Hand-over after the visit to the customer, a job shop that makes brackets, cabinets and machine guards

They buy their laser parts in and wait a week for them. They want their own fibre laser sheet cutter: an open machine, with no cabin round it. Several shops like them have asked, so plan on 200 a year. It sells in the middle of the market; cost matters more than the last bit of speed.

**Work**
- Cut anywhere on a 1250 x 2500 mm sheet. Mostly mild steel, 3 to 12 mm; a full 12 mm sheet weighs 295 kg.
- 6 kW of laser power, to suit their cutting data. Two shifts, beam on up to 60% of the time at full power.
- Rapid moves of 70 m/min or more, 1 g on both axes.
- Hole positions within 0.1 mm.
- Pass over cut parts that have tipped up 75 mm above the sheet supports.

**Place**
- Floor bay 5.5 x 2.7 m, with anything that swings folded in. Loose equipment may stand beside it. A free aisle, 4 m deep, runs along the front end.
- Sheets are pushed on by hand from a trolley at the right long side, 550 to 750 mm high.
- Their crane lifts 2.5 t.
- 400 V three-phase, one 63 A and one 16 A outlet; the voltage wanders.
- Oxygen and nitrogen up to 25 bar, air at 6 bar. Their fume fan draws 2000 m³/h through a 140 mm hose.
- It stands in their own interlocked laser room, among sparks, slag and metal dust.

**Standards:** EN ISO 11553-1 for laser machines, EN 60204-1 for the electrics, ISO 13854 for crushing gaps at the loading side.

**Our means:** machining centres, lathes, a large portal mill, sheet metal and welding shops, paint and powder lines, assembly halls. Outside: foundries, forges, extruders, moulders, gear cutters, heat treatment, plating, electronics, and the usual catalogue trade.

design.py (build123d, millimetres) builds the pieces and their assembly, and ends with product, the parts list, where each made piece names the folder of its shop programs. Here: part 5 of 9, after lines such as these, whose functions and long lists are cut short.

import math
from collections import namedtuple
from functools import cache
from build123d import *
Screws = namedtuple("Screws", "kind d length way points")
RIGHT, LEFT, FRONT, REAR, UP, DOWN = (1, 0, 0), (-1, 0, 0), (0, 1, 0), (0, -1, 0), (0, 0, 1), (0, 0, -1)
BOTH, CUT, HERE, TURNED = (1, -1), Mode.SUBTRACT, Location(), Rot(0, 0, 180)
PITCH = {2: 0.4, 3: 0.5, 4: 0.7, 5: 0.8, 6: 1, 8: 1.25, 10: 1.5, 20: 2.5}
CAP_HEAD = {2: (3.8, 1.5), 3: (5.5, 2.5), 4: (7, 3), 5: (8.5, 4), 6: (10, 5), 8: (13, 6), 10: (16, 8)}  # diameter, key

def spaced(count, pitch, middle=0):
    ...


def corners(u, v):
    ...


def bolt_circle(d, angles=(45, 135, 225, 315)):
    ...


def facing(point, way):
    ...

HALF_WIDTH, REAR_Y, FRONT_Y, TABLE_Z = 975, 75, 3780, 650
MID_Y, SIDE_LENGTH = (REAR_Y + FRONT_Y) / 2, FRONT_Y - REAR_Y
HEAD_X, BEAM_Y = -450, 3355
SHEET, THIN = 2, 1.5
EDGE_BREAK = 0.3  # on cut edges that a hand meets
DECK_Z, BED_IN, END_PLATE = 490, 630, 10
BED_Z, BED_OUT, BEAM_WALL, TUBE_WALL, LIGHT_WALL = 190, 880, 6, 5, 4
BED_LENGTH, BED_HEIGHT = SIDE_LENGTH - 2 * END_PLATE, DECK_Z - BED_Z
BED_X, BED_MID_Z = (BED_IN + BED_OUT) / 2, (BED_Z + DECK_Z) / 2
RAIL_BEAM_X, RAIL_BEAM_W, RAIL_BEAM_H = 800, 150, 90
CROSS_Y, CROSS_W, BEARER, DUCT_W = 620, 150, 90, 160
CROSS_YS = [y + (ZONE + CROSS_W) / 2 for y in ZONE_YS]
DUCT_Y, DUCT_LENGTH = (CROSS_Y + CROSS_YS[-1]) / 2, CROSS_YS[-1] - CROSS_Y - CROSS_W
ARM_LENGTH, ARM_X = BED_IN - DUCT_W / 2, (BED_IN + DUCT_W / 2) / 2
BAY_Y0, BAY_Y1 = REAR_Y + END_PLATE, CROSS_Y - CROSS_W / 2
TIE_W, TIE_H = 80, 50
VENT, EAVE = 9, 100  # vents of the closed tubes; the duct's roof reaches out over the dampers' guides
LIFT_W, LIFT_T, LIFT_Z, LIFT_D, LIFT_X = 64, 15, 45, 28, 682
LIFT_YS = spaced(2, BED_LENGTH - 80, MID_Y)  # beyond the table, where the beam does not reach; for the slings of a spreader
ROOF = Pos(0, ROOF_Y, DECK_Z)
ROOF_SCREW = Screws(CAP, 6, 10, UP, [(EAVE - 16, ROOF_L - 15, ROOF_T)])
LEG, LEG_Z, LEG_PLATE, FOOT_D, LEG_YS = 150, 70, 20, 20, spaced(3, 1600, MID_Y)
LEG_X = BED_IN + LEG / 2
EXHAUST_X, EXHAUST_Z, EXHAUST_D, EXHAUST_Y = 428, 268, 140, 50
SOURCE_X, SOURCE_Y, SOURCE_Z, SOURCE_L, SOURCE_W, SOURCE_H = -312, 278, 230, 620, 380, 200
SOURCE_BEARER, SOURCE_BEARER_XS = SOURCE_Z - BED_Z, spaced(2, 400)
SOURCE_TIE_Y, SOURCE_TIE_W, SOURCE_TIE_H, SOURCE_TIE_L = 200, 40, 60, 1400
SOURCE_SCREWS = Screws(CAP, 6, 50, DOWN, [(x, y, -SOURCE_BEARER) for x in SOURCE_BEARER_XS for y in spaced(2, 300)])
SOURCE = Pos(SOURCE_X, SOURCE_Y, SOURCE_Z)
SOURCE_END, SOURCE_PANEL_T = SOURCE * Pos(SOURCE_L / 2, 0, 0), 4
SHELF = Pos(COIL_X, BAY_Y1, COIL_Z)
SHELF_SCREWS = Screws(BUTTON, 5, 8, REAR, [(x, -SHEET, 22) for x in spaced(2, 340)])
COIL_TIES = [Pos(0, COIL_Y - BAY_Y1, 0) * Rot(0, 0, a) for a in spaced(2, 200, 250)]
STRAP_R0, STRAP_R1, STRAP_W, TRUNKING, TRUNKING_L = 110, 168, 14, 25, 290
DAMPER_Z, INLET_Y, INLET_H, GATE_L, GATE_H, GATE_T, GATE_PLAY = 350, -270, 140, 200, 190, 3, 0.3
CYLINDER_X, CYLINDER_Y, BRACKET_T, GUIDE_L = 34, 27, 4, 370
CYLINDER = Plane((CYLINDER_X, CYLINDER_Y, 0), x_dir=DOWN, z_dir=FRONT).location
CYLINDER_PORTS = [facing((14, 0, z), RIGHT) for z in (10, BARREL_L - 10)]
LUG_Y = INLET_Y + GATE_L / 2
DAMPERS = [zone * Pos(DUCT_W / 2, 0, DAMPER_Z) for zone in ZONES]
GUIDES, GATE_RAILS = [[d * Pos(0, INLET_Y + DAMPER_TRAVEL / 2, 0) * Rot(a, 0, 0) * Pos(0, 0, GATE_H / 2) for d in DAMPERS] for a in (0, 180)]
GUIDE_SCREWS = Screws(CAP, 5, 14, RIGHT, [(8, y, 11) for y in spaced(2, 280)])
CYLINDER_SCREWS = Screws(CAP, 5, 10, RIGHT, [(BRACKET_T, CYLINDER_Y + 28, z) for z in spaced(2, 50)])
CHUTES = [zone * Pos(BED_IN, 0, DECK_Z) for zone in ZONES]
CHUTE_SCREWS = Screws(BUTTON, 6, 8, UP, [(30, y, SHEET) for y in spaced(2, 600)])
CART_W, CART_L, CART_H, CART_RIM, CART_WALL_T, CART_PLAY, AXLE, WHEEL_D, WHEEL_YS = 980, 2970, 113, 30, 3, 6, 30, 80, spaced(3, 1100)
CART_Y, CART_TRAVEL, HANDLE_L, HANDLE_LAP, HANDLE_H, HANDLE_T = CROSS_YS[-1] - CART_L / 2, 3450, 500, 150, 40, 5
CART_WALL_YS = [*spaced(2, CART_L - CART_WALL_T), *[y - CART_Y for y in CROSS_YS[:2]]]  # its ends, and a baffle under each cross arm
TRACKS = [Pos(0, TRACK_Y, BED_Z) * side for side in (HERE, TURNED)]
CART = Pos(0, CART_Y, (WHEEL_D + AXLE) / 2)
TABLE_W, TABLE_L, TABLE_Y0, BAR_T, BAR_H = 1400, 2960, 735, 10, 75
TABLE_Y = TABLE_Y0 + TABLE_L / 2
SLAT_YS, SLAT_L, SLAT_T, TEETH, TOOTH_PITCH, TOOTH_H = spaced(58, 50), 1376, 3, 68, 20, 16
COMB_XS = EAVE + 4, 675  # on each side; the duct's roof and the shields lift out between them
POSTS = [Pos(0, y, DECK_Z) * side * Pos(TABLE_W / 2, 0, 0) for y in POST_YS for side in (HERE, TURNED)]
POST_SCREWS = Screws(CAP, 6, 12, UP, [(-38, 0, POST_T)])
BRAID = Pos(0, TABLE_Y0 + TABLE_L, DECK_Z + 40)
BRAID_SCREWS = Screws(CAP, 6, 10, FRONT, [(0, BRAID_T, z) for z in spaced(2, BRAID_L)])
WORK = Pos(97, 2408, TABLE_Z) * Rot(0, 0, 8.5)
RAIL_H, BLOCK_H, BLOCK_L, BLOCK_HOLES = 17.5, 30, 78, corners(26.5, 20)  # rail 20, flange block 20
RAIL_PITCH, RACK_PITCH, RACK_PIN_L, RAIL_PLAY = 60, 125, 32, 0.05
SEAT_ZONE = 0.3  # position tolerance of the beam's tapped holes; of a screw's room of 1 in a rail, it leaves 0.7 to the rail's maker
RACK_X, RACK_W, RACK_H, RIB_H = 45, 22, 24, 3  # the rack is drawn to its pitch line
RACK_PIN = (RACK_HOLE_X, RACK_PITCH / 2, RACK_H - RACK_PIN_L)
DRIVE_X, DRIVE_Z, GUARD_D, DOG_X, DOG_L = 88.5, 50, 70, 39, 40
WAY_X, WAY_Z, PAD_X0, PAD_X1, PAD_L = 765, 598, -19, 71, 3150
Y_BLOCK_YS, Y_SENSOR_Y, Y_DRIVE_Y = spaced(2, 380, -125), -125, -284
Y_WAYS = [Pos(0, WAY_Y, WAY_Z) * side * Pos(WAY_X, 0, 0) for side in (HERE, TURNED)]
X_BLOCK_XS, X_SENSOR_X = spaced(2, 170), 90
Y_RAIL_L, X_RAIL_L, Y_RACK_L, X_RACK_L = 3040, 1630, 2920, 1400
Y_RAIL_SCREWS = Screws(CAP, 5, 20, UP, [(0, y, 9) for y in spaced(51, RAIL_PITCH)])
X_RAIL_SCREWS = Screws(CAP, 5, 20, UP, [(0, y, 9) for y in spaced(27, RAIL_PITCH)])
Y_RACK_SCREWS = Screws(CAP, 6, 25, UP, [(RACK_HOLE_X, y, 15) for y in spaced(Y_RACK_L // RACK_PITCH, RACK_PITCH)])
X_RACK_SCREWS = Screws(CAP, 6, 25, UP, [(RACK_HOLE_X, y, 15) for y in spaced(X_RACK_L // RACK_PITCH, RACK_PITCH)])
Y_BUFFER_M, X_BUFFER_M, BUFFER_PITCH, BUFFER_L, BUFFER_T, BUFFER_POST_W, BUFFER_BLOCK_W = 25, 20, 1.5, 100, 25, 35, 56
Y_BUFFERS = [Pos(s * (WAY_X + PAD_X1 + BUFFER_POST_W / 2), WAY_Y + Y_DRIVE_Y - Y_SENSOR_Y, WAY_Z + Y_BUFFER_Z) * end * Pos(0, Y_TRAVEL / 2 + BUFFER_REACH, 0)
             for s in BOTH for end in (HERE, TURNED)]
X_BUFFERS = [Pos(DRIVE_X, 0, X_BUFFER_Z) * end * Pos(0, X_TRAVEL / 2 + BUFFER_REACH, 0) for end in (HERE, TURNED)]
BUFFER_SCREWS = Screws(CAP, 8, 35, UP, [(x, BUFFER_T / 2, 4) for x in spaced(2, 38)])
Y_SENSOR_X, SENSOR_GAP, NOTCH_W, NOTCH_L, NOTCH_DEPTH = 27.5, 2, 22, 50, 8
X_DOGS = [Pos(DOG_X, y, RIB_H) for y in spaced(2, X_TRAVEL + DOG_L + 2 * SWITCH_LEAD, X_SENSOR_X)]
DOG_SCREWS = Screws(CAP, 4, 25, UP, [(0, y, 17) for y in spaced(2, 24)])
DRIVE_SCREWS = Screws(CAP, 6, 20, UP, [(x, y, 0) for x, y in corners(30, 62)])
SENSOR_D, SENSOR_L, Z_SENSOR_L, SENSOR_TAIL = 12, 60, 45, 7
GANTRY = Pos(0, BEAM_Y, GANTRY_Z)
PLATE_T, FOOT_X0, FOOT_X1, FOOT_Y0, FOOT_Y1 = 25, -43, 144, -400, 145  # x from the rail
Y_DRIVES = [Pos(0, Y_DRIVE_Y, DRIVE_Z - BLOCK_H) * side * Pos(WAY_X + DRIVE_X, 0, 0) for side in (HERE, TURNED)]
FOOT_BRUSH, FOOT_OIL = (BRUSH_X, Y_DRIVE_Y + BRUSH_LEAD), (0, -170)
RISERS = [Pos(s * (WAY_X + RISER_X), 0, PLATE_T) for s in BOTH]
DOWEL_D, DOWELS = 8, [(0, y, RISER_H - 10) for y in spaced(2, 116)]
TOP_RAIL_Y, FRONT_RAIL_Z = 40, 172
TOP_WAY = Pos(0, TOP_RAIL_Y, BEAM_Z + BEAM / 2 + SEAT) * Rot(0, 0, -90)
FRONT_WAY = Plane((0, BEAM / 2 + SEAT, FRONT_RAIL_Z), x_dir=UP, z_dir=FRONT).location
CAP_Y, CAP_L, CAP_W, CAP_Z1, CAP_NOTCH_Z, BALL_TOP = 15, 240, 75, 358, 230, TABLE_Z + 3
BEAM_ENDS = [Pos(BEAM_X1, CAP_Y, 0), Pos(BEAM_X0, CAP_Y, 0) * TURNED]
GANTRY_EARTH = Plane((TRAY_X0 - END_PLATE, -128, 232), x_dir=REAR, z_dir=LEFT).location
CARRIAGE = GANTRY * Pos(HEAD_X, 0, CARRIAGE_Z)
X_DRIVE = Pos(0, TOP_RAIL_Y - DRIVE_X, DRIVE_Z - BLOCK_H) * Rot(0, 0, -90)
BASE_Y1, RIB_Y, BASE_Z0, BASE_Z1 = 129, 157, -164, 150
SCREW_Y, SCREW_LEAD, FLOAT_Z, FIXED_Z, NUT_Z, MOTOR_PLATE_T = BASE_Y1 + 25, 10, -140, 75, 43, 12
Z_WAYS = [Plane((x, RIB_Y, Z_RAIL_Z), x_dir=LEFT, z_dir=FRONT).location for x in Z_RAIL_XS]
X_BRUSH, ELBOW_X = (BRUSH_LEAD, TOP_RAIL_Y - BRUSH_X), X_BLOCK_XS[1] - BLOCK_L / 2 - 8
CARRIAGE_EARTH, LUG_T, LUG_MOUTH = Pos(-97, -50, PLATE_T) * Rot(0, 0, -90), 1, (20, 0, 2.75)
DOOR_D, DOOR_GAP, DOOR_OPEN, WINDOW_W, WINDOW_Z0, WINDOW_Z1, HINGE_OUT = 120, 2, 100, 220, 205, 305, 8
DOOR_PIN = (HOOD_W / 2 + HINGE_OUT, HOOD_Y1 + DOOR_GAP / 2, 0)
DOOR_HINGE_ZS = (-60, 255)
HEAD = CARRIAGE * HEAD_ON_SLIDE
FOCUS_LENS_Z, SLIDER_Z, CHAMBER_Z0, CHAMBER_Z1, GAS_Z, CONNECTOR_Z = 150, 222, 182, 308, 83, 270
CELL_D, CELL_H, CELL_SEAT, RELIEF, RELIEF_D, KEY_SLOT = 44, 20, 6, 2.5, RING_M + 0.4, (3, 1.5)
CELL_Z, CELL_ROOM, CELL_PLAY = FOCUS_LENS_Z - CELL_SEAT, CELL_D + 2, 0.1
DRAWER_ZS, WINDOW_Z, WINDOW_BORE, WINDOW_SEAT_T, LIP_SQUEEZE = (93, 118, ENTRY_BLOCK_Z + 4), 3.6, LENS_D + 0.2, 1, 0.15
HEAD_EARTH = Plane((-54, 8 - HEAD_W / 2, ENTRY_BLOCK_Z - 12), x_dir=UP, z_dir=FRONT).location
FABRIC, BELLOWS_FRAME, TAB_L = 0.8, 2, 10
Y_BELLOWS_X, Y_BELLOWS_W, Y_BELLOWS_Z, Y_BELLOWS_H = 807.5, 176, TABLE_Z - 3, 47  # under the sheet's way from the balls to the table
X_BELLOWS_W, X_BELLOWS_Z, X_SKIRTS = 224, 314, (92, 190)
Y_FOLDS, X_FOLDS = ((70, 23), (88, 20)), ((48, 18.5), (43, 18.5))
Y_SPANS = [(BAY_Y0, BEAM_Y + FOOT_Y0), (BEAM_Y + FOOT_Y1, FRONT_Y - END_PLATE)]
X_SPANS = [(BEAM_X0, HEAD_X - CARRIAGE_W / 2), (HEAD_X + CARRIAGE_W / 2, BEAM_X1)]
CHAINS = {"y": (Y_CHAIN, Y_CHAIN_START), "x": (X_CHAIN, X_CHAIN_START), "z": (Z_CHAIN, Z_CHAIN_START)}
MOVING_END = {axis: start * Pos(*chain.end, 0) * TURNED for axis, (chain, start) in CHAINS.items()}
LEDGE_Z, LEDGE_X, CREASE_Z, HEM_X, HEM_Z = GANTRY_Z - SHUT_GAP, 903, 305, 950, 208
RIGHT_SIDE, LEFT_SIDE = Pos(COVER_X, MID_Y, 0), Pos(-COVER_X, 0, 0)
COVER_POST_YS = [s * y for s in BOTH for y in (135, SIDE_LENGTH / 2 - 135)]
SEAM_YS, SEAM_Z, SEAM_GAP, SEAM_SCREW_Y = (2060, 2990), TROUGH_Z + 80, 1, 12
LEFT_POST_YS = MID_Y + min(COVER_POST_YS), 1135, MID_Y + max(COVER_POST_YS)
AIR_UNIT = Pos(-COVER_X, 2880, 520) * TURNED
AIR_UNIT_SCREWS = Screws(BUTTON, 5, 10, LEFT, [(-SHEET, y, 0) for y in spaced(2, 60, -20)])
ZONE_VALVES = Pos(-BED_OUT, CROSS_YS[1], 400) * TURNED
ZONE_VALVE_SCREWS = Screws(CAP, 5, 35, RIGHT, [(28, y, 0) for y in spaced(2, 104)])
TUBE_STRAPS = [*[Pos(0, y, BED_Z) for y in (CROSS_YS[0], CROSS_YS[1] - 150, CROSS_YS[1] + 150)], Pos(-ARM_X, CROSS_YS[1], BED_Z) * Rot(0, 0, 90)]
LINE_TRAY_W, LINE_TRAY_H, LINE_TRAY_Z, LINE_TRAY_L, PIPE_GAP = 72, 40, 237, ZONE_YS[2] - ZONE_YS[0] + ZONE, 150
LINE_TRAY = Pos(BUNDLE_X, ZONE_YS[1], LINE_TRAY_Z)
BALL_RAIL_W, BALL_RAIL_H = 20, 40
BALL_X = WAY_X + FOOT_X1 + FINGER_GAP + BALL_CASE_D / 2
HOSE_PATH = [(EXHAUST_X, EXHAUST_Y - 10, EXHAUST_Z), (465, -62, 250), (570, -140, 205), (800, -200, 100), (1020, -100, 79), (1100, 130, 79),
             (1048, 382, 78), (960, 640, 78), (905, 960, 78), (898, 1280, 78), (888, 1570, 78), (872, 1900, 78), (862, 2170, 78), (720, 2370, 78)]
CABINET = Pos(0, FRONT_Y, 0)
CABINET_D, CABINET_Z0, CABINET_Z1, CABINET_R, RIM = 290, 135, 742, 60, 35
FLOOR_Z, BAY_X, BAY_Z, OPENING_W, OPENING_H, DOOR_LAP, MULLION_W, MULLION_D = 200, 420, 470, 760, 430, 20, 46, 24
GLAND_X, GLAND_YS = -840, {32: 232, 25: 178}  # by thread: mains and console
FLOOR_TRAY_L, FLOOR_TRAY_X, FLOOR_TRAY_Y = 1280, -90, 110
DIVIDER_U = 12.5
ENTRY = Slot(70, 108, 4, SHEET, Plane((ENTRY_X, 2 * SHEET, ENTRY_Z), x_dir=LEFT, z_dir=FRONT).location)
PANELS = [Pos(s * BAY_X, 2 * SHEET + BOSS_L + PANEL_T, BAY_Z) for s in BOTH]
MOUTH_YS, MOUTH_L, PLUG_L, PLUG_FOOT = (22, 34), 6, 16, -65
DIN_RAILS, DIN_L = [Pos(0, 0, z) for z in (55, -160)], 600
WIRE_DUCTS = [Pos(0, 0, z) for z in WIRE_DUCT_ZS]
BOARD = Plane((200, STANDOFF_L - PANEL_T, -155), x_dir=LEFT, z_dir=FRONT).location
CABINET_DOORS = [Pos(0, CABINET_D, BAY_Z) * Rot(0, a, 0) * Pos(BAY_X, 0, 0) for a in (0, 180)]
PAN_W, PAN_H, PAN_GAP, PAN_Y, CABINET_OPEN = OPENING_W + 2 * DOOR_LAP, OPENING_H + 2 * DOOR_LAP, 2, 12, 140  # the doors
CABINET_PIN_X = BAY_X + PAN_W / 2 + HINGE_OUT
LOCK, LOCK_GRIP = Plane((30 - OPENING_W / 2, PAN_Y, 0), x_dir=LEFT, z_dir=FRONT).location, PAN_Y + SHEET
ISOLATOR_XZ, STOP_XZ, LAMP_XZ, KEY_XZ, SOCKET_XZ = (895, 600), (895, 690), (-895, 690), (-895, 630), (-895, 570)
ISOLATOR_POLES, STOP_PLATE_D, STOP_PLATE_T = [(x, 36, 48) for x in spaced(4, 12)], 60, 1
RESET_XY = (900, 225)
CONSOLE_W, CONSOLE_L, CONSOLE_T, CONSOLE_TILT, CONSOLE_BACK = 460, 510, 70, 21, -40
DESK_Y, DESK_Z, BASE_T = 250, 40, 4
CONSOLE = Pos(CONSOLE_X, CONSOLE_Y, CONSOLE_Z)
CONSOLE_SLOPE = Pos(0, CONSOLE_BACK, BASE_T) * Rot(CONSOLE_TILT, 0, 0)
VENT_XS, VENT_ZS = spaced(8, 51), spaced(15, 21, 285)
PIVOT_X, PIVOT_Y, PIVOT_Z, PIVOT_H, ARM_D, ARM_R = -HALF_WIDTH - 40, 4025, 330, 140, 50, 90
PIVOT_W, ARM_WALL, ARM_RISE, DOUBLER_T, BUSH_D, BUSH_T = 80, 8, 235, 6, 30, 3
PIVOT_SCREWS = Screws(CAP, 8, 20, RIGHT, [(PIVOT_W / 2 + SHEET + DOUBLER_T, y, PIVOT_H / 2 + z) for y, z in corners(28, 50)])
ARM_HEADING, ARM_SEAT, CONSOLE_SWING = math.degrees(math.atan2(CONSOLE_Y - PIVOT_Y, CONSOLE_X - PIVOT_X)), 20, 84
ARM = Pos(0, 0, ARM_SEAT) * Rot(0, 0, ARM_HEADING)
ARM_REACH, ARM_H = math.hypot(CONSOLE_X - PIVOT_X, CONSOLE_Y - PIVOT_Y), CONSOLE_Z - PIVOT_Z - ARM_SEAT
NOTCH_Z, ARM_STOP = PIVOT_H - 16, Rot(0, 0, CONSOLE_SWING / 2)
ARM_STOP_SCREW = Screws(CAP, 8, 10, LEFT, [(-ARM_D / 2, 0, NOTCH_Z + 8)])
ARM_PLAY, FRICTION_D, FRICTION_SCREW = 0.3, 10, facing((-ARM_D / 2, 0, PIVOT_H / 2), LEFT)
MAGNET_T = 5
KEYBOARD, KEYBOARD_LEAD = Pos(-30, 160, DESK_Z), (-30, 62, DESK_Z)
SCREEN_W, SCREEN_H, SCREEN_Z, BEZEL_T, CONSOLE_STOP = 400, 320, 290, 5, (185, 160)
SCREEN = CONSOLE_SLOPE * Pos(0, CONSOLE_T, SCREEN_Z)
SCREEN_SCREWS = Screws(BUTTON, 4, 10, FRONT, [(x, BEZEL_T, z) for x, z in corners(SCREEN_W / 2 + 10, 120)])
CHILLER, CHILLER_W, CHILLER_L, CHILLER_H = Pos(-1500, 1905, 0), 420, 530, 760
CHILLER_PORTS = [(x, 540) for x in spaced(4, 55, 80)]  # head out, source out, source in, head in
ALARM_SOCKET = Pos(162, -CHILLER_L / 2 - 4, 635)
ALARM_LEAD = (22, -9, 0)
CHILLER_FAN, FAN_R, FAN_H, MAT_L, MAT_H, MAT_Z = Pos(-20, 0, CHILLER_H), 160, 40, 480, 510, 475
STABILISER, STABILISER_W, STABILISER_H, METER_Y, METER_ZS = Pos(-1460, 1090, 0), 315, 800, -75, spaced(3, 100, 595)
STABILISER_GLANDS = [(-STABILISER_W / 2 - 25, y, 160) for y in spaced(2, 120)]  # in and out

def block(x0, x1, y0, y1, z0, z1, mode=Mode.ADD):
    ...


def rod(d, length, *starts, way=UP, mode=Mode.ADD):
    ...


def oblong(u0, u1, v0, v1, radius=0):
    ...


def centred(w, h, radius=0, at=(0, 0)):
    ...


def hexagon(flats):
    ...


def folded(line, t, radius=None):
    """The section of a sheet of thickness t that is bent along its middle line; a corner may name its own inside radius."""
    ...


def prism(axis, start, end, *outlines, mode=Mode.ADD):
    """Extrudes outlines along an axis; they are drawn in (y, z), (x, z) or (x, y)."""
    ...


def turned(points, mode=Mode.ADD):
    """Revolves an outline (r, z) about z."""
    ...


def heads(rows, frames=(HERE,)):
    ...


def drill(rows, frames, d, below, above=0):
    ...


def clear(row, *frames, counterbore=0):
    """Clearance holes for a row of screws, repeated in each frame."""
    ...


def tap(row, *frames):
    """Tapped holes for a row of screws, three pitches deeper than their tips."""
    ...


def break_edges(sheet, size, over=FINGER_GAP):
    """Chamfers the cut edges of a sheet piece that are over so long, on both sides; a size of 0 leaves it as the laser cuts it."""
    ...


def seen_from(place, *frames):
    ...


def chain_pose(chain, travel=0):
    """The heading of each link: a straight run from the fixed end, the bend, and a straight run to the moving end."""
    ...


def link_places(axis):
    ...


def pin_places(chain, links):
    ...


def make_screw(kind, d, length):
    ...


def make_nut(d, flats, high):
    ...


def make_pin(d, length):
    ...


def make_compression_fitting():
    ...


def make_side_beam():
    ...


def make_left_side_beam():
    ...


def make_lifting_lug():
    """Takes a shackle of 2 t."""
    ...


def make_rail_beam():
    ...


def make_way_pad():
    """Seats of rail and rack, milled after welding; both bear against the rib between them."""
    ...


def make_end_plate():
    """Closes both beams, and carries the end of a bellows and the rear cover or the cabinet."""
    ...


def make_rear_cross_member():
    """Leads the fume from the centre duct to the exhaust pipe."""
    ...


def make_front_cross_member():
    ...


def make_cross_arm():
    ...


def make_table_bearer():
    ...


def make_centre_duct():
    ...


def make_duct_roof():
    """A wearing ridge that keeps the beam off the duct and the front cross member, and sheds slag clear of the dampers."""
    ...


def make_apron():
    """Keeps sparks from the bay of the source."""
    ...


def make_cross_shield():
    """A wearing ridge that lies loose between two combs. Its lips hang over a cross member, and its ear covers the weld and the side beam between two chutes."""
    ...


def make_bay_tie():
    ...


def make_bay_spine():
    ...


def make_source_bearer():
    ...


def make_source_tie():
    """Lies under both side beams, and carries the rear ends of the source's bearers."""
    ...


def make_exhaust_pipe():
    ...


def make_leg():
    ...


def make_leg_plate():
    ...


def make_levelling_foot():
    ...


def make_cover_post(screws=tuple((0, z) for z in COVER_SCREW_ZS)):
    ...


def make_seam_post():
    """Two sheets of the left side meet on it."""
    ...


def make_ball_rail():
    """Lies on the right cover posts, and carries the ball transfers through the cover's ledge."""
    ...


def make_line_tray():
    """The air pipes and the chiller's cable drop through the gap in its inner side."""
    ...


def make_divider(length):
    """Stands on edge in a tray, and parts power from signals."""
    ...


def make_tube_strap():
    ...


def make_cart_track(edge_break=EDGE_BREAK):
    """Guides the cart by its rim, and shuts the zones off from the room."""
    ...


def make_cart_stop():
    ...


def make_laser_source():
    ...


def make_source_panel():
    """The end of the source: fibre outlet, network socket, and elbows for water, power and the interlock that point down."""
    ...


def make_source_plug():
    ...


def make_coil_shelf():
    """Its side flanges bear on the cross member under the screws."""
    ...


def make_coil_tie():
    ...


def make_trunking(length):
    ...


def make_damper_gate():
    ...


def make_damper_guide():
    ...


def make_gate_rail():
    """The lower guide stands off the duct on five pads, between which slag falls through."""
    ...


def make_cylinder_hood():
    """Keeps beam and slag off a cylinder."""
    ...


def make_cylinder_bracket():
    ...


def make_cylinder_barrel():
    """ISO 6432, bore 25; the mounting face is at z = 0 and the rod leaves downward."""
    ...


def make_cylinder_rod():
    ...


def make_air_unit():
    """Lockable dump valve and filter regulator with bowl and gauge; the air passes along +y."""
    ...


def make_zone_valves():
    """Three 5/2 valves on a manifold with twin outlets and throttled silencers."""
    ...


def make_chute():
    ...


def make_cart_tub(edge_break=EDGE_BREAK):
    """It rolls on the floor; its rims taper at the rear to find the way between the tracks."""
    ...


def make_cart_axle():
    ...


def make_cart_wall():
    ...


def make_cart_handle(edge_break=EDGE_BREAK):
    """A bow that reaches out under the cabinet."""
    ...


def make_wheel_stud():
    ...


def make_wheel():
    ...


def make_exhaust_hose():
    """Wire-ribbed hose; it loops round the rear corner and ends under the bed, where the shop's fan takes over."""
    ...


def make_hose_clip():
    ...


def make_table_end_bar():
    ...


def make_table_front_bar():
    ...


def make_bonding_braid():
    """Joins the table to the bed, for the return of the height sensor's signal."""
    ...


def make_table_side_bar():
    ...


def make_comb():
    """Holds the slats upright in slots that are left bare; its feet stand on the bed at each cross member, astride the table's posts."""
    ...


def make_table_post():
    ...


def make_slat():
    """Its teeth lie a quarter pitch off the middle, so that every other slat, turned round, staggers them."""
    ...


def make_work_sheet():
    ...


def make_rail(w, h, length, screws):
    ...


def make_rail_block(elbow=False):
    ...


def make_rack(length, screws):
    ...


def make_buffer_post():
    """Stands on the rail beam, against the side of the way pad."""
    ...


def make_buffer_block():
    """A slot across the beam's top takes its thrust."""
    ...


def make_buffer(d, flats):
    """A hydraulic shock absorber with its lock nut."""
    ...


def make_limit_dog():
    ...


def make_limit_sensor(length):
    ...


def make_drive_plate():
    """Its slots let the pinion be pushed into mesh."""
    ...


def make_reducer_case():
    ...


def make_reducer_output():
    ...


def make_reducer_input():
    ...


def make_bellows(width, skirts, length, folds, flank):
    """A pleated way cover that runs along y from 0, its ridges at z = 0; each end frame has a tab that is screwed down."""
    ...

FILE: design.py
def make_isolator_body():
    with BuildPart() as body:
        prism("z", 0, 62, centred(54, 72, 3))
        rod(22, 20, mode=CUT)
        rod(6, MOUTH_L, *ISOLATOR_POLES, way=REAR, mode=CUT)
        rod(7, 4, *[(x, s * (y - 10), 62) for x, y, _ in ISOLATOR_POLES for s in BOTH], way=DOWN, mode=CUT)  # terminal screws
    return body.part


# ---- Console
def swing_notch():
    """The notch in which the head of the arm's stop screw swings."""
    apex = CAP_HEAD[ARM_STOP_SCREW.d][0] / 2 / math.sin(math.radians(CONSOLE_SWING / 2))
    return [(apex + x, y) for x, y in [(0, 0), *bolt_circle(2 * PIVOT_W, spaced(2, CONSOLE_SWING, 180))]]


def make_pivot_block():
    half = PIVOT_W / 2
    with BuildPart() as pivot:
        prism("z", 0, PIVOT_H, centred(PIVOT_W, PIVOT_W))
        rod(ARM_D + ARM_PLAY, PIVOT_H, (0, 0, ARM_SEAT - BUSH_T), mode=CUT)
        Hole(BUSH_D / 2)
        prism("z", NOTCH_Z, PIVOT_H, swing_notch(), mode=CUT)
        tap(PIVOT_SCREWS)
        rod(FRICTION_D, half, (0, 0, PIVOT_H / 2), way=LEFT, mode=CUT)  # M10
    return pivot.part


def make_pivot_bush():
    """The arm stands on its flange, and the console's cables pass through it."""
    with BuildPart() as bush:
        turned([(13, -ARM_SEAT), (BUSH_D / 2 - 0.1, -ARM_SEAT), (BUSH_D / 2 - 0.1, -BUSH_T), (ARM_D / 2 - 0.5, -BUSH_T), (ARM_D / 2 - 0.5, 0), (12, 0), (12, 1 - ARM_SEAT)])
    return bush.part


def make_friction_screw():
    with BuildPart() as screw:
        turned([(0, 0), (3, 0), (3, 2), (5, 2), (5, 18), (0, 18)])
        prism("z", 13, 18, hexagon(5), mode=CUT)
    return screw.part


def make_console_arm():
    with BuildPart() as arm:
        with BuildLine(Plane.XZ):
            FilletPolyline((0, 0), (0, ARM_RISE), (ARM_REACH, ARM_RISE), (ARM_REACH, ARM_H), radius=ARM_R)
        with BuildSketch():
            Circle(ARM_D / 2)
            Circle(ARM_D / 2 - ARM_WALL, mode=CUT)
        sweep()
        tap(ARM_STOP_SCREW, *seen_from(ARM, ARM_STOP))
    return arm.part


def console_line(inset):
    """The console's side view, from the foot of its back over the screen to the front of the desk."""
    def on_slope(y, z):
        point = (CONSOLE_SLOPE * Pos(0, y, z)).position
        return point.Y, point.Z

    def at_height(y, z):
        return on_slope(y, (z - BASE_T - y * math.sin(tilt)) / math.cos(tilt))

    tilt, top = math.radians(CONSOLE_TILT), CONSOLE_L - inset
    heel = at_height(inset, BASE_T + 20)
    return [(heel[0], BASE_T), heel, (*on_slope(inset, top), 28 - 2 * inset), (*on_slope(CONSOLE_T - inset, top), 28 - 2 * inset),
            at_height(CONSOLE_T - inset, DESK_Z - inset), (DESK_Y - inset, DESK_Z - inset), (DESK_Y - inset, BASE_T)]


def make_console_shell(edge_break=EDGE_BREAK):
    with BuildPart() as shell:
        prism("x", THIN - CONSOLE_W / 2, CONSOLE_W / 2 - THIN, folded(console_line(THIN / 2), THIN))
        with BuildSketch(Plane(CONSOLE_SLOPE * Plane.XZ.location)):
            with Locations(*[(x, z) for x in VENT_XS for z in VENT_ZS]):
                SlotOverall(28, 7)
        extrude(amount=2 * THIN, both=True, mode=CUT)
        with Locations(SCREEN):
            Box(SCREEN_W + 1, 4 * THIN, SCREEN_H + 1, mode=CUT)
        drill(SCREEN_SCREWS, [SCREEN], 5.4, SCREEN_SCREWS.length)  # for clinch nuts
        rod(22.5, THIN, (*CONSOLE_STOP, DESK_Z), way=DOWN, mode=CUT)  # 22 hole
        rod(16, THIN, KEYBOARD_LEAD, way=DOWN, mode=CUT)
        break_edges(shell.part, edge_break, over=20)  # the vents too
    return shell.part


def make_console_cheek(edge_break=EDGE_BREAK):
    with BuildPart() as cheek:
        prism("x", -THIN / 2, THIN / 2, console_line(0))
        break_edges(cheek.part, edge_break)
    return cheek.part


def make_console_base(edge_break=EDGE_BREAK):
    with BuildPart() as base:
        block(-CONSOLE_W / 2, CONSOLE_W / 2, console_line(0)[0][0], DESK_Y, 0, BASE_T)
        Hole(BUSH_D / 2)
        rod(40, BASE_T, (*CONSOLE_STOP, 0), mode=CUT)  # for the stop button's nut
        break_edges(base.part, edge_break)
    return base.part


def make_screen():
    with BuildPart() as screen:
        prism("y", -45, 0, centred(SCREEN_W, SCREEN_H))
        prism("y", 0, BEZEL_T, centred(SCREEN_W + 36, SCREEN_H + 24, 6))
        clear(SCREEN_SCREWS)
    return screen.part


def make_keyboard():
    with BuildPart() as keyboard:
        prism("z", 0, 10, centred(320, 125, 6))
        with Locations((0, 0, 11)), GridLocations(21, 22, 14, 5):
            Box(17, 18, 4)
    return keyboard.part


def make_remote():
    with BuildPart() as remote:
        prism("z", MAGNET_T, 22, centred(62, 160, 14))
        with Locations((0, 0, 22)), GridLocations(17, 19, 3, 7):
            Box(12, 12, 2)
    return remote.part


# ---- Floor units
def castors(half_x, half_y):
    for x, y in corners(half_x, half_y):
        rod(60, 24, (x - 12, y, 30), way=RIGHT)
        block(x - 18, x + 18, y - 20, y + 20, 25, 75)


def make_chiller():
    x, y = CHILLER_W / 2, CHILLER_L / 2
    with BuildPart() as chiller:
        prism("z", 75, CHILLER_H - 15, centred(CHILLER_W, CHILLER_L, 8))
        prism("z", CHILLER_H - 15, CHILLER_H, centred(CHILLER_W + 3, CHILLER_L + 3, 9.5))  # lid
        castors(x - 45, y - 45)
        with Locations(CHILLER_FAN):
            rod(2 * FAN_R, FAN_H)
            rod(2 * FAN_R - 6, FAN_H, mode=CUT)
        rod(28, 40, *[(px, -y, pz) for px, pz in CHILLER_PORTS], way=REAR)
        rod(24, 40, *[(px, -y - 25, pz) for px, pz in CHILLER_PORTS[1:]], way=DOWN)  # elbows
        prism("y", ALARM_SOCKET.position.Y, -y, centred(22, 22, 3, (ALARM_SOCKET.position.X, ALARM_SOCKET.position.Z)))
        add(make_chiller_mat(), mode=CUT)
        prism("x", x - SHEET, x, *[centred(28, 21, 0, (gy, gz)) for gy in spaced(8, 48) for gz in spaced(11, 33, 436)], mode=CUT)  # air inlet
        prism("x", x - SHEET, x, *[centred(36, 22, 3, (gy, 705)) for gy in spaced(2, 420)], mode=CUT)  # latches
        prism("x", x - 1, x, centred(70, 28, 3, (0, 636)), mode=CUT)  # grip
        prism("x", x - 1, x, *[oblong(gy - 1, gy + 1, 75, CHILLER_H - 15) for gy in spaced(2, CHILLER_L - 30)], mode=CUT)  # seams of the filter's panel
    return chiller.part


def make_alarm_plug():
    with BuildPart() as plug:
        rod(15, 16, way=REAR)
        rod(10, ALARM_LEAD[0], ALARM_LEAD, way=LEFT)
    return plug.part


def make_chiller_mat():
    with BuildPart() as mat:
        prism("x", CHILLER_W / 2 - 12, CHILLER_W / 2 - SHEET, centred(MAT_L, MAT_H, 0, (0, MAT_Z)))
    return mat.part


def make_chiller_display():
    with BuildPart() as display:
        prism("y", -5, 0, centred(105, 100, 4))
        prism("y", -5, -3, centred(85, 40, 2, (0, 18)), mode=CUT)
        rod(12, 7, *[(x, 0, -25) for x in spaced(4, 22)], way=REAR)
    return display.part


def make_chiller_fan():
    """Motor and blades under their wire guard."""
    with BuildPart() as fan:
        rod(90, FAN_H + 4)
        for r in spaced(6, 20, FAN_R - 50):
            turned(oblong(r, r + 4, FAN_H, FAN_H + 4))
        with PolarLocations(0, 8):
            block(0, FAN_R + 5, -3, 3, FAN_H, FAN_H + 4)
            block(FAN_R + 0.5, FAN_R + 5, -3, 3, 0, FAN_H)
        with PolarLocations(95, 5), Locations(Pos(0, 0, FAN_H / 2) * Rot(22, 0, 0)):
            Box(110, 70, 2)
    return fan.part


def make_stabiliser():
    half = STABILISER_W / 2
    with BuildPart() as case:
        prism("z", STABILISER_H - 20, STABILISER_H, centred(STABILISER_W + 10, STABILISER_W + 10))  # lid
        chamfer(case.faces().sort_by(Axis.Z)[-1].edges(), 12)
        prism("z", 75, STABILISER_H - 20, centred(STABILISER_W, STABILISER_W, 5))
        castors(half - 35, half - 35)
        for s in BOTH:
            prism("y", s * half, s * (half - 4), *[centred(10, 90, 0, (x, z)) for x in spaced(6, 34) for z in spaced(4, 120, 455)], mode=CUT)  # vents
            prism("y", s * half, s * (half - 20), centred(80, 22, 8, (0, 728)), mode=CUT)  # grip
        rod(9, 3, *[(half, METER_Y + y, z - 48) for y in spaced(3, 12, -24) for z in METER_ZS], way=RIGHT)  # keys
        prism("x", half - SHEET, half, *[oblong(y - 1, y + 1, 75, STABILISER_H - 20) for y in spaced(2, STABILISER_W - 14)], mode=CUT)  # seams of the door
        rod(18, 5, (half, 22 - half, 655), way=RIGHT)  # door lock
        rod(36, 25, *STABILISER_GLANDS, way=RIGHT)
    return case.part


def make_chiller_plug():
    with BuildPart() as plug:
        turned([(0, 0), (13, 0), (15, 25), (28, 70), (28, 92), (34, 92), (34, 104), (28, 104), (28, 141), (25, 141), (25, 108), (0, 108)])
        rod(5, 28, *[(x, y, 108) for x, y in bolt_circle(26.5, range(0, 360, 72))])
    return plug.part


def make_mains_plug():
    with BuildPart() as plug:
        turned([(0, 0), (20, 0), (22, 35), (40, 110), (40, 150), (50, 150), (50, 170), (35, 170), (35, 235), (31, 235), (31, 175), (0, 175)])
        rod(8, 45, *[(x, y, 175) for x, y in bolt_circle(36, range(0, 360, 72))])
    return plug.part


def make_meter():
    with BuildPart() as meter:
        prism("x", 0, 5, centred(70, 55, 3))
    return meter.part


# ---- Copies: each line of the assembly notes its places, from which the product's lists are made
PLACES, SCREW_SIZES = {}, {}


def put(name, piece, *places):
    PLACES[name] = list(places)
    return [place * piece for place in places]


def screwed(name, rows, *frames):
    row = SCREW_SIZES[name] = rows if isinstance(rows, Screws) else rows[0]
    return put(name, make_screw(row.kind, row.d, row.length), *heads(rows, frames or (HERE,)))


def within(frames, *places):
    return [frame * place for frame in frames for place in places]


def pair(x, y, z):
    return [Pos(s * x, y, z) for s in BOTH]


def every(*names):
    return [f"{name}-{k + 1}" for name in names for k in range(len(PLACES[name]))]


def some(name, *numbers):
    return [f"{name}-{k}" for k in numbers]


def share(k, sets, *names):
    """The copies that belong to set k of so many like sets."""
    return [copy for name in names for copy in every(name)[k * len(PLACES[name]) // sets:(k + 1) * len(PLACES[name]) // sets]]


def joined(how, copies, hosts):
    """Joins the copies, in equal runs, to one host each."""
    return [[copy, hosts[k * len(hosts) // len(copies)], how] for k, copy in enumerate(copies)]


def at(place, x=0, y=0, z=0):
    return [round(c, 3) for c in (place * Pos(x, y, z)).position]


def along(place, way=UP):
    return [round(c, 6) + 0 for c in (place * Pos(way)).position - place.position]


def made(material, finish, *names, **more):
    return {name: {"folder": name.lower().replace(" ", "_"), "material": material, "finish": finish, **more} for name in names}


def bought(what, finish, *names, **more):
    return {name: {"bought": what, "finish": finish, **more} for name in names}


def thread(male, d, pitch, z0, z1, place=HERE):
    return {"male": male, "d": d, "pitch": pitch, "from": at(place, z=z0), "to": at(place, z=z1)}


def tapped(row, start, end, frame=HERE):
    """The threads that take a row of screws, between two depths under their heads."""
    return [thread(False, row.d, PITCH[row.d], -start, -end, head) for head in heads(row, [frame])]


def positioned(row, *frames):
    """The position tolerance of the tapped holes for a row of screws, each named by its screw's tip."""
    return [{"at": at(head, z=-row.length), "d": row.d, "position": SEAT_ZONE} for head in heads(row, frames)]


def joint(name, kind, on, moves, place, way=UP, **more):
    return {"name": name, "type": kind, "on": on, "moves": moves, "at": at(place), "axis": along(place, way), **more}


def fit(copies, way=UP, travel=100, **more):
    return [{"put": copies, "from": list(way), "travel": travel, **more}]


def lead(copies, *path):
    return [{"put": copies, "path": [list(move) for move in path]}]


def fit_each(copies, way=UP, travel=50, *then):
    """Each copy comes in along an axis of its own, after the moves that all share; those that come the same way make one step."""
    ways = {}
    for copy in copies:
        name, number = copy.rsplit("-", 1)
        ways.setdefault(tuple(along(PLACES[name][int(number) - 1], way)), []).append(copy)
    return [step for way, alike in ways.items() for step in (lead(alike, [c * travel for c in way], *then) if then else fit(alike, way, travel))]


def screw_in(copies, *then):
    return fit_each(copies, UP, max(SCREW_SIZES[copy.rsplit("-", 1)[0]].length for copy in copies) + 2, *then)


def group(name, steps):
    return [{"group": name, "steps": [{"put": steps[0]["put"]}, *steps[1:]]}]


def run(body, frame, *points, radius=100):
    """The stations of a cable or hose along straight legs; each corner is an arc of the radius, or of one that it names, or as large as its legs allow."""
    radii, points = [p[3] if len(p) > 3 else radius for p in points], [(frame * Pos(*p[:3])).position for p in points]
    legs = [b - a for a, b in zip(points, points[1:])]
    wanted = [0, *[r * math.tan(math.radians(a.get_angle(b)) / 2) for r, a, b in zip(radii[1:], legs, legs[1:])], 0]
    room = [1, *[leg.length / max(before + after, leg.length) for leg, before, after in zip(legs, wanted, wanted[1:])], 1]
    lead_ins, stations = [length * min(before, after) for length, before, after in zip(wanted, room, room[1:])], []
    for start, leg, first, last in zip(points, legs, lead_ins, lead_ins[1:]):
        way, straight = leg.normalized(), leg.length - first - last
        for distance in (first, leg.length - last) if straight > 3 else (first if last else leg.length,):
            stations.append([body, [round(c, 1) for c in start + way * distance], [round(c, 3) for c in way]])
    return stations


def abreast(left, up, *middle):
    """The corners of a line that keeps its lane beside the middle (x, y, z, radius) of a bundle, so that all its lines bend about one centre."""
    ways, points = [Vector(b[0] - a[0], b[1] - a[1]).normalized() for a, b in zip(middle, middle[1:])], []
    for (x, y, z, *radius), before, after in zip(middle, ways[:1] + ways, ways + ways[-1:]):
        mitre, turn = (before + after) * (left / (1 + before.dot(after))), round(before.cross(after).Z, 3)
        points.append((x - mitre.Y, y + mitre.X, z + up, *[r - left * ((turn > 0) - (turn < 0)) for r in radius]))
    return points


def coil(frame, radii, heights, start, sense=1):
    """Spare length that lies in turns, anticlockwise (1) or clockwise (-1) from the start angle, with a station each quarter turn."""
    places = [frame * Rot(0, 0, start + 90 * k * sense) * Pos(r, 0, z) for k, (r, z) in enumerate(zip(radii, heights))]
    return [["bed", at(place), along(place, (0, sense, 0))] for place in places]


def line(d, finish, *stretches):
    return {"d": d, "finish": finish, "through": [station for stretch in stretches for station in stretch]}


def link_angles(chain, travel=0):
    headings = chain_pose(chain, travel)
    return [b - a for a, b in zip([0] + headings, headings)]


if __name__ == "__main__":
    top_way, front_way = GANTRY * TOP_WAY, GANTRY * FRONT_WAY
    drives = [*within([GANTRY], *Y_DRIVES), CARRIAGE * X_DRIVE]
    x_buffers, dogs = within([top_way], *X_BUFFERS), within([top_way], *X_DOGS)
    sensors = [*within([GANTRY], *pair(WAY_X + Y_SENSOR_X, Y_SENSOR_Y, RIB_H + SENSOR_GAP - BLOCK_H)), CARRIAGE * Pos(X_SENSOR_X, TOP_RAIL_Y - DOG_X, 0)]
    legs = [place for y in LEG_YS for place in pair(LEG_X, y, 0)]
    wheels = [CART * facing((s * CART_W / 2, y, -AXLE / 2), (s, 0, 0)) for y in WHEEL_YS for s in BOTH]
    cylinders = within(DAMPERS, CYLINDER)
    risers, beam_ends, z_ways = within([GANTRY], *RISERS), within([GANTRY], *BEAM_ENDS), within([CARRIAGE], *Z_WAYS)
    z_screw = CARRIAGE * Pos(0, SCREW_Y, 0)
    z_motor = z_screw * Pos(0, 0, BASE_Z1 + MOTOR_PLATE_T) * TURNED
    drawers = [HEAD * Pos(0, 0, z) for z in DRAWER_ZS]
    cells = [HEAD * Pos(0, 0, z) for z in (CELL_Z, SLIDER_Z)]
    lenses = within(cells, Pos(0, 0, CELL_SEAT))
    y_blocks = [place * side for y, side in zip(Y_BLOCK_YS, (HERE, TURNED)) for place in pair(WAY_X, BEAM_Y + y, WAY_Z)]
    x_blocks = [way * Pos(0, HEAD_X + x, 0) * side for x, side in zip(X_BLOCK_XS, (HERE, TURNED)) for way in (top_way, front_way)]
    brushes = [*within([GANTRY], *pair(WAY_X + FOOT_BRUSH[0], FOOT_BRUSH[1], PLATE_T)), CARRIAGE * Pos(*X_BRUSH, PLATE_T)]
    door_hinges = [CARRIAGE * Pos(DOOR_PIN) * Pos(0, 0, z) for z in DOOR_HINGE_ZS]
    cabinet_hinges = [[CABINET * Pos(s * CABINET_PIN_X, CABINET_D + HINGE_OUT, BAY_Z + z) for z in spaced(2, 300)] for s in BOTH]
    cabinet_doors, panels = within([CABINET], *CABINET_DOORS), within([CABINET], *PANELS)
    upper_rail, lower_rail = within(panels[:1], *DIN_RAILS)
    locks, board = within(cabinet_doors, LOCK), panels[1] * BOARD
    wire_ducts = [*within(panels[:1], *WIRE_DUCTS), panels[1] * WIRE_DUCTS[1]]
    mains_gland, console_gland = [CABINET * Plane((GLAND_X, y, FLOOR_Z), x_dir=LEFT, z_dir=DOWN).location for y in GLAND_YS.values()]
    earths = [*within(cabinet_doors, Plane((OPENING_W / 2 - 35, PAN_Y - THIN, 0), x_dir=LEFT, z_dir=REAR).location),
              CABINET * Pos(BAY_X + 300, 150, FLOOR_Z + SHEET) * TURNED, Plane((-BED_OUT, FRONT_Y - 65, BED_MID_Z), x_dir=DOWN, z_dir=LEFT).location,
              GANTRY * GANTRY_EARTH]
    bonds = [CARRIAGE * CARRIAGE_EARTH, CARRIAGE * CARRIAGE_EARTH * Pos(0, 0, LUG_T) * TURNED, HEAD * HEAD_EARTH]
    entry, floor_tray = CABINET * ENTRY.place, CABINET * Pos(FLOOR_TRAY_X, FLOOR_TRAY_Y, FLOOR_Z + SHEET)
    isolator, stop, lamp, key, socket = [CABINET * facing((x, CABINET_D, z), FRONT) for x, z in (ISOLATOR_XZ, STOP_XZ, LAMP_XZ, KEY_XZ, SOCKET_XZ)]
    stops, reset = [stop, CONSOLE * Pos(*CONSOLE_STOP, DESK_Z)], CABINET * Pos(*RESET_XY, CABINET_Z1)
    pivot = Pos(PIVOT_X, PIVOT_Y, PIVOT_Z)
    y_tabs = [place for a, b in Y_SPANS for y in (a - TAB_L / 2, b + TAB_L / 2) for place in pair(Y_BELLOWS_X, y, Y_BELLOWS_Z)]
    x_tabs = [GANTRY * Pos(x, CAP_Y, X_BELLOWS_Z) * Rot(0, 0, 90) for a, b in X_SPANS for x in (a - TAB_L / 2, b + TAB_L / 2)]
    y_bellows = [(make_bellows(Y_BELLOWS_W, (Y_BELLOWS_H, Y_BELLOWS_H), b - a, *folds), *pair(Y_BELLOWS_X, a, Y_BELLOWS_Z)) for (a, b), folds in zip(Y_SPANS, Y_FOLDS)]
    x_bellows = [(make_bellows(X_BELLOWS_W, X_SKIRTS, b - a, *folds), GANTRY * Pos(a, CAP_Y, X_BELLOWS_Z) * Rot(0, 0, -90)) for (a, b), folds in zip(X_SPANS, X_FOLDS)]
    links = {axis: link_places(axis) for axis in CHAINS}
    pins = {axis: pin_places(CHAINS[axis][0], [*links[axis], MOVING_END[axis]]) for axis in CHAINS}

    assembly = Compound(children=[
        *put("Right side beam", make_side_beam(), Pos(BED_X, MID_Y, BED_MID_Z)),  # Right side beam
        *put("Left side beam", make_left_side_beam(), Pos(-BED_X, MID_Y, BED_MID_Z)),  # Left side beam
        *put("Rail beam", make_rail_beam(), *[Pos(0, MID_Y, DECK_Z + RAIL_BEAM_H / 2) * side * Pos(RAIL_BEAM_X, 0, 0) for side in (HERE, TURNED)]),  # Rail beam
        *put("Way pad", make_way_pad(), *Y_WAYS),  # Way pad
        *put("End plate", make_end_plate(), *[Pos(0, y, 0) * side * Pos(Y_BELLOWS_X, 0, 0) for y in spaced(2, BED_LENGTH + END_PLATE, MID_Y) for side in (HERE, TURNED)]),  # End plate
        *put("Rear cross member", make_rear_cross_member(), Pos(0, CROSS_Y, BED_MID_Z)),  # Rear cross member
        *put("Front cross member", make_front_cross_member(), Pos(0, CROSS_YS[-1], BED_MID_Z)),  # Front cross member
        *put("Cross arm", make_cross_arm(), *[place for y in CROSS_YS[:2] for place in pair(ARM_X, y, BED_MID_Z)]),  # Cross arm
        *put("Table bearer", make_table_bearer(), *pair(ARM_X, CROSS_Y + (CROSS_W + BEARER) / 2, DECK_Z - BEARER / 2)),  # Table bearer
        *put("Centre duct", make_centre_duct(), Pos(0, DUCT_Y, BED_MID_Z)),  # Centre duct
        *put("Duct roof", make_duct_roof(), ROOF),  # Duct roof
        *screwed("Roof screw", ROOF_SCREW, ROOF),  # Roof screw
        *put("Apron", make_apron(), Pos(-EAVE - 2, CROSS_Y + CROSS_W / 2 + BEARER, DECK_Z)),  # Apron
        *put("Cross shield", make_cross_shield(), *[Pos(0, y, DECK_Z) * side for y in CROSS_YS for side in (HERE, TURNED)]),  # Cross shield
        *put("Lifting lug", make_lifting_lug(), *[place * Rot(0, 0, 90) for y in LIFT_YS for place in pair(LIFT_X, y, DECK_Z)]),  # Lifting lug
        *put("Bay tie", make_bay_tie(), Pos(0, BAY_Y0 + TIE_W / 2, DECK_Z - TIE_H / 2)),  # Bay tie
        *put("Bay spine", make_bay_spine(), Pos(0, (BAY_Y0 + TIE_W + BAY_Y1) / 2, DECK_Z - TIE_H / 2)),  # Bay spine
        *put("Source bearer", make_source_bearer(), *[Pos(SOURCE_X + x, (BAY_Y0 + BAY_Y1) / 2, SOURCE_Z - SOURCE_BEARER / 2) for x in SOURCE_BEARER_XS]),  # Source bearer

        *put("Source tie", make_source_tie(), Pos(0, SOURCE_TIE_Y, BED_Z - SOURCE_TIE_H / 2)),  # Source tie
        *put("Exhaust pipe", make_exhaust_pipe(), facing((EXHAUST_X, EXHAUST_Y, EXHAUST_Z), FRONT)),  # Exhaust pipe
        *put("Leg", make_leg(), *within(legs, Pos(0, 0, (LEG_Z + BED_Z) / 2))),  # Leg
        *put("Leg plate", make_leg_plate(), *within(legs, Pos(0, 0, LEG_Z))),  # Leg plate
        *put("Levelling foot", make_levelling_foot(), *legs),  # Levelling foot
        *put("Cover post", make_cover_post(), *[RIGHT_SIDE * Pos(0, y, 0) for y in COVER_POST_YS], *[LEFT_SIDE * Pos(0, y, 0) * TURNED for y in LEFT_POST_YS]),  # Cover post
        *put("Seam post", make_seam_post(), *[LEFT_SIDE * Pos(0, y, 0) * TURNED for y in SEAM_YS]),  # Seam post
        *put("Ball rail", make_ball_rail(), Pos(BALL_X, MID_Y, LEDGE_Z - SHEET - BALL_RAIL_H / 2)),  # Ball rail
        *put("Line tray", make_line_tray(), LINE_TRAY),  # Line tray
        *put("Line divider", make_divider(LINE_TRAY_L), LINE_TRAY * Pos(-DIVIDER_U, 0, 0)),  # Line divider
        *put("Tube strap", make_tube_strap(), *TUBE_STRAPS),  # Tube strap
        *put("Cart track", make_cart_track(), *TRACKS),  # Cart track
        *put("Cart stop", make_cart_stop(), Pos(0, CART_Y - CART_L / 2, BED_Z)),  # Cart stop

        *put("Laser source", make_laser_source(), SOURCE),  # Laser source
        *put("Source panel", make_source_panel(), SOURCE_END),  # Source panel
        *put("Source plug", make_source_plug(), SOURCE_END),  # Source plug
        *screwed("Source screw", SOURCE_SCREWS, SOURCE),  # Source screw
        *put("Coil shelf", make_coil_shelf(), SHELF),  # Coil shelf
        *screwed("Shelf screw", SHELF_SCREWS, SHELF),  # Shelf screw
        *put("Coil tie", make_coil_tie(), *within([SHELF], *COIL_TIES)),  # Coil tie
        *put("Trunking", make_trunking(TRUNKING_L), Pos(TRUNKING / 2 - BED_IN, 320, DECK_Z - 24)),  # Trunking

        *put("Damper gate", make_damper_gate(), *within(DAMPERS, Pos(0, LUG_Y, 0))),  # Damper gate
        *put("Gate rail", make_gate_rail(), *GATE_RAILS),  # Gate rail
        *put("Damper guide", make_damper_guide(), *GUIDES),  # Damper guide
        *screwed("Guide screw", GUIDE_SCREWS, *GUIDES),  # Guide screw
        *put("Cylinder bracket", make_cylinder_bracket(), *DAMPERS),  # Cylinder bracket
        *screwed("Bracket screw", CYLINDER_SCREWS, *DAMPERS),  # Bracket screw
        *put("Cylinder barrel", make_cylinder_barrel(), *cylinders),  # Cylinder barrel
        *put("Cylinder rod", make_cylinder_rod(), *cylinders),  # Cylinder rod
        *put("Cylinder nut", make_nut(22, 27, 8), *within(cylinders, Pos(0, 0, -BRACKET_T - 8))),  # Cylinder nut
        *put("Rod nut", make_nut(10, 16, 5), *within(cylinders, Pos(0, 0, LUG_Y - CYLINDER_Y), Pos(0, 0, LUG_Y - CYLINDER_Y - GATE_T - 5))),  # Rod nut
        *put("Cylinder fitting", make_compression_fitting(), *within(cylinders, *CYLINDER_PORTS)),  # Cylinder fitting
        *put("Cylinder hood", make_cylinder_hood(), *DAMPERS),  # Cylinder hood
        *put("Air unit", make_air_unit(), AIR_UNIT),  # Air unit
        *screwed("Air unit screw", AIR_UNIT_SCREWS, AIR_UNIT),  # Air unit screw
        *put("Zone valves", make_zone_valves(), ZONE_VALVES),  # Zone valves
        *screwed("Zone valve screw", ZONE_VALVE_SCREWS, ZONE_VALVES),  # Zone valve screw
        *put("Chute", make_chute(), *CHUTES),  # Chute
        *screwed("Chute screw", CHUTE_SCREWS, *CHUTES),  # Chute screw
        *put("Cart tub", make_cart_tub(), CART),  # Cart tub
        *put("Cart wall", make_cart_wall(), *[CART * Pos(0, y, 0) for y in CART_WALL_YS]),  # Cart wall
        *put("Cart handle", make_cart_handle(), CART * Pos(0, CART_L / 2, CART_H - 10)),  # Cart handle
        *put("Cart axle", make_cart_axle(), *[CART * Pos(0, y, -AXLE / 2) for y in WHEEL_YS]),  # Cart axle
        *put("Wheel stud", make_wheel_stud(), *wheels),  # Wheel stud
        *put("Wheel", make_wheel(), *wheels),  # Wheel
        *put("Exhaust hose", make_exhaust_hose(), Pos(HOSE_PATH[0])),  # Exhaust hose
        *put("Hose clip", make_hose_clip(), facing((EXHAUST_X, EXHAUST_Y + 8, EXHAUST_Z), FRONT)),  # Hose clip

        *put("Table end bar", make_table_end_bar(), Pos(0, TABLE_Y0 + BAR_T / 2, TABLE_Z)),  # Table end bar
        *put("Table front bar", make_table_front_bar(), Pos(0, TABLE_Y0 + TABLE_L - BAR_T / 2, TABLE_Z)),  # Table front bar
        *put("Table side bar", make_table_side_bar(), *pair((TABLE_W - BAR_T) / 2, TABLE_Y, TABLE_Z)),  # Table side bar
        *put("Comb", make_comb(), *[place for x in COMB_XS for place in pair(x, TABLE_Y, TABLE_Z)]),  # Comb
        *put("Table post", make_table_post(), *POSTS),  # Table post
        *screwed("Post screw", POST_SCREWS, *POSTS),  # Post screw
        *put("Bonding braid", make_bonding_braid(), BRAID),  # Bonding braid
        *screwed("Braid screw", BRAID_SCREWS, BRAID),  # Braid screw
        *put("Slat", make_slat(), *[Pos(0, TABLE_Y + y, TABLE_Z) * Rot(0, 0, 180 * (k % 2)) for k, y in enumerate(SLAT_YS)]),  # Slat
        *put("Work sheet", make_work_sheet(), WORK),  # Work sheet

        *put("Y rail", make_rail(20, RAIL_H, Y_RAIL_L, Y_RAIL_SCREWS), *Y_WAYS),  # Y rail
        *screwed("Y rail screw", Y_RAIL_SCREWS, *Y_WAYS),  # Y rail screw
        *put("Y rack", make_rack(Y_RACK_L, Y_RACK_SCREWS), *Y_WAYS),  # Y rack
        *screwed("Y rack screw", Y_RACK_SCREWS, *Y_WAYS),  # Y rack screw
        *put("Y rack pin", make_pin(DOWEL_D, RACK_PIN_L), *within(Y_WAYS, Pos(RACK_PIN))),  # Y rack pin
        *put("Y block", make_rail_block(), *y_blocks),  # Y block
        *put("X rail", make_rail(20, RAIL_H, X_RAIL_L, X_RAIL_SCREWS), top_way, front_way),  # X rail
        *screwed("X rail screw", X_RAIL_SCREWS, top_way, front_way),  # X rail screw
        *put("X rack", make_rack(X_RACK_L, X_RACK_SCREWS), top_way),  # X rack
        *screwed("X rack screw", X_RACK_SCREWS, top_way),  # X rack screw
        *put("X rack pin", make_pin(DOWEL_D, RACK_PIN_L), top_way * Pos(RACK_PIN)),  # X rack pin
        *put("X block", make_rail_block(elbow=True), *x_blocks),  # X block
        *put("Buffer post", make_buffer_post(), *Y_BUFFERS),  # Buffer post
        *put("Buffer block", make_buffer_block(), *x_buffers),  # Buffer block
        *screwed("Buffer screw", BUFFER_SCREWS, *x_buffers),  # Buffer screw
        *put("Y buffer", make_buffer(Y_BUFFER_M, 30), *within(Y_BUFFERS, facing((0, 0, 0), REAR))),  # Y buffer
        *put("Buffer", make_buffer(X_BUFFER_M, 24), *within(x_buffers, facing((0, 0, 0), REAR))),  # Buffer
        *put("Limit dog", make_limit_dog(), *dogs),  # Limit dog
        *screwed("Dog screw", DOG_SCREWS, *dogs),  # Dog screw
        *put("Limit sensor", make_limit_sensor(SENSOR_L), *sensors),  # Limit sensor
        *put("Sensor nut", make_nut(12, 18, 6), *[Pos(*at(sensor)[:2], plate.position.Z + PLATE_T) for sensor, plate in zip(sensors, (GANTRY, GANTRY, CARRIAGE))]),  # Sensor nut

        *put("Drive plate", make_drive_plate(), *drives),  # Drive plate
        *screwed("Drive plate screw", DRIVE_SCREWS, *drives),  # Drive plate screw
        *put("Reducer case", make_reducer_case(), *drives),  # Reducer case
        *put("Reducer output", make_reducer_output(), *drives),  # Reducer output
        *put("Reducer input", make_reducer_input(), *drives),  # Reducer input
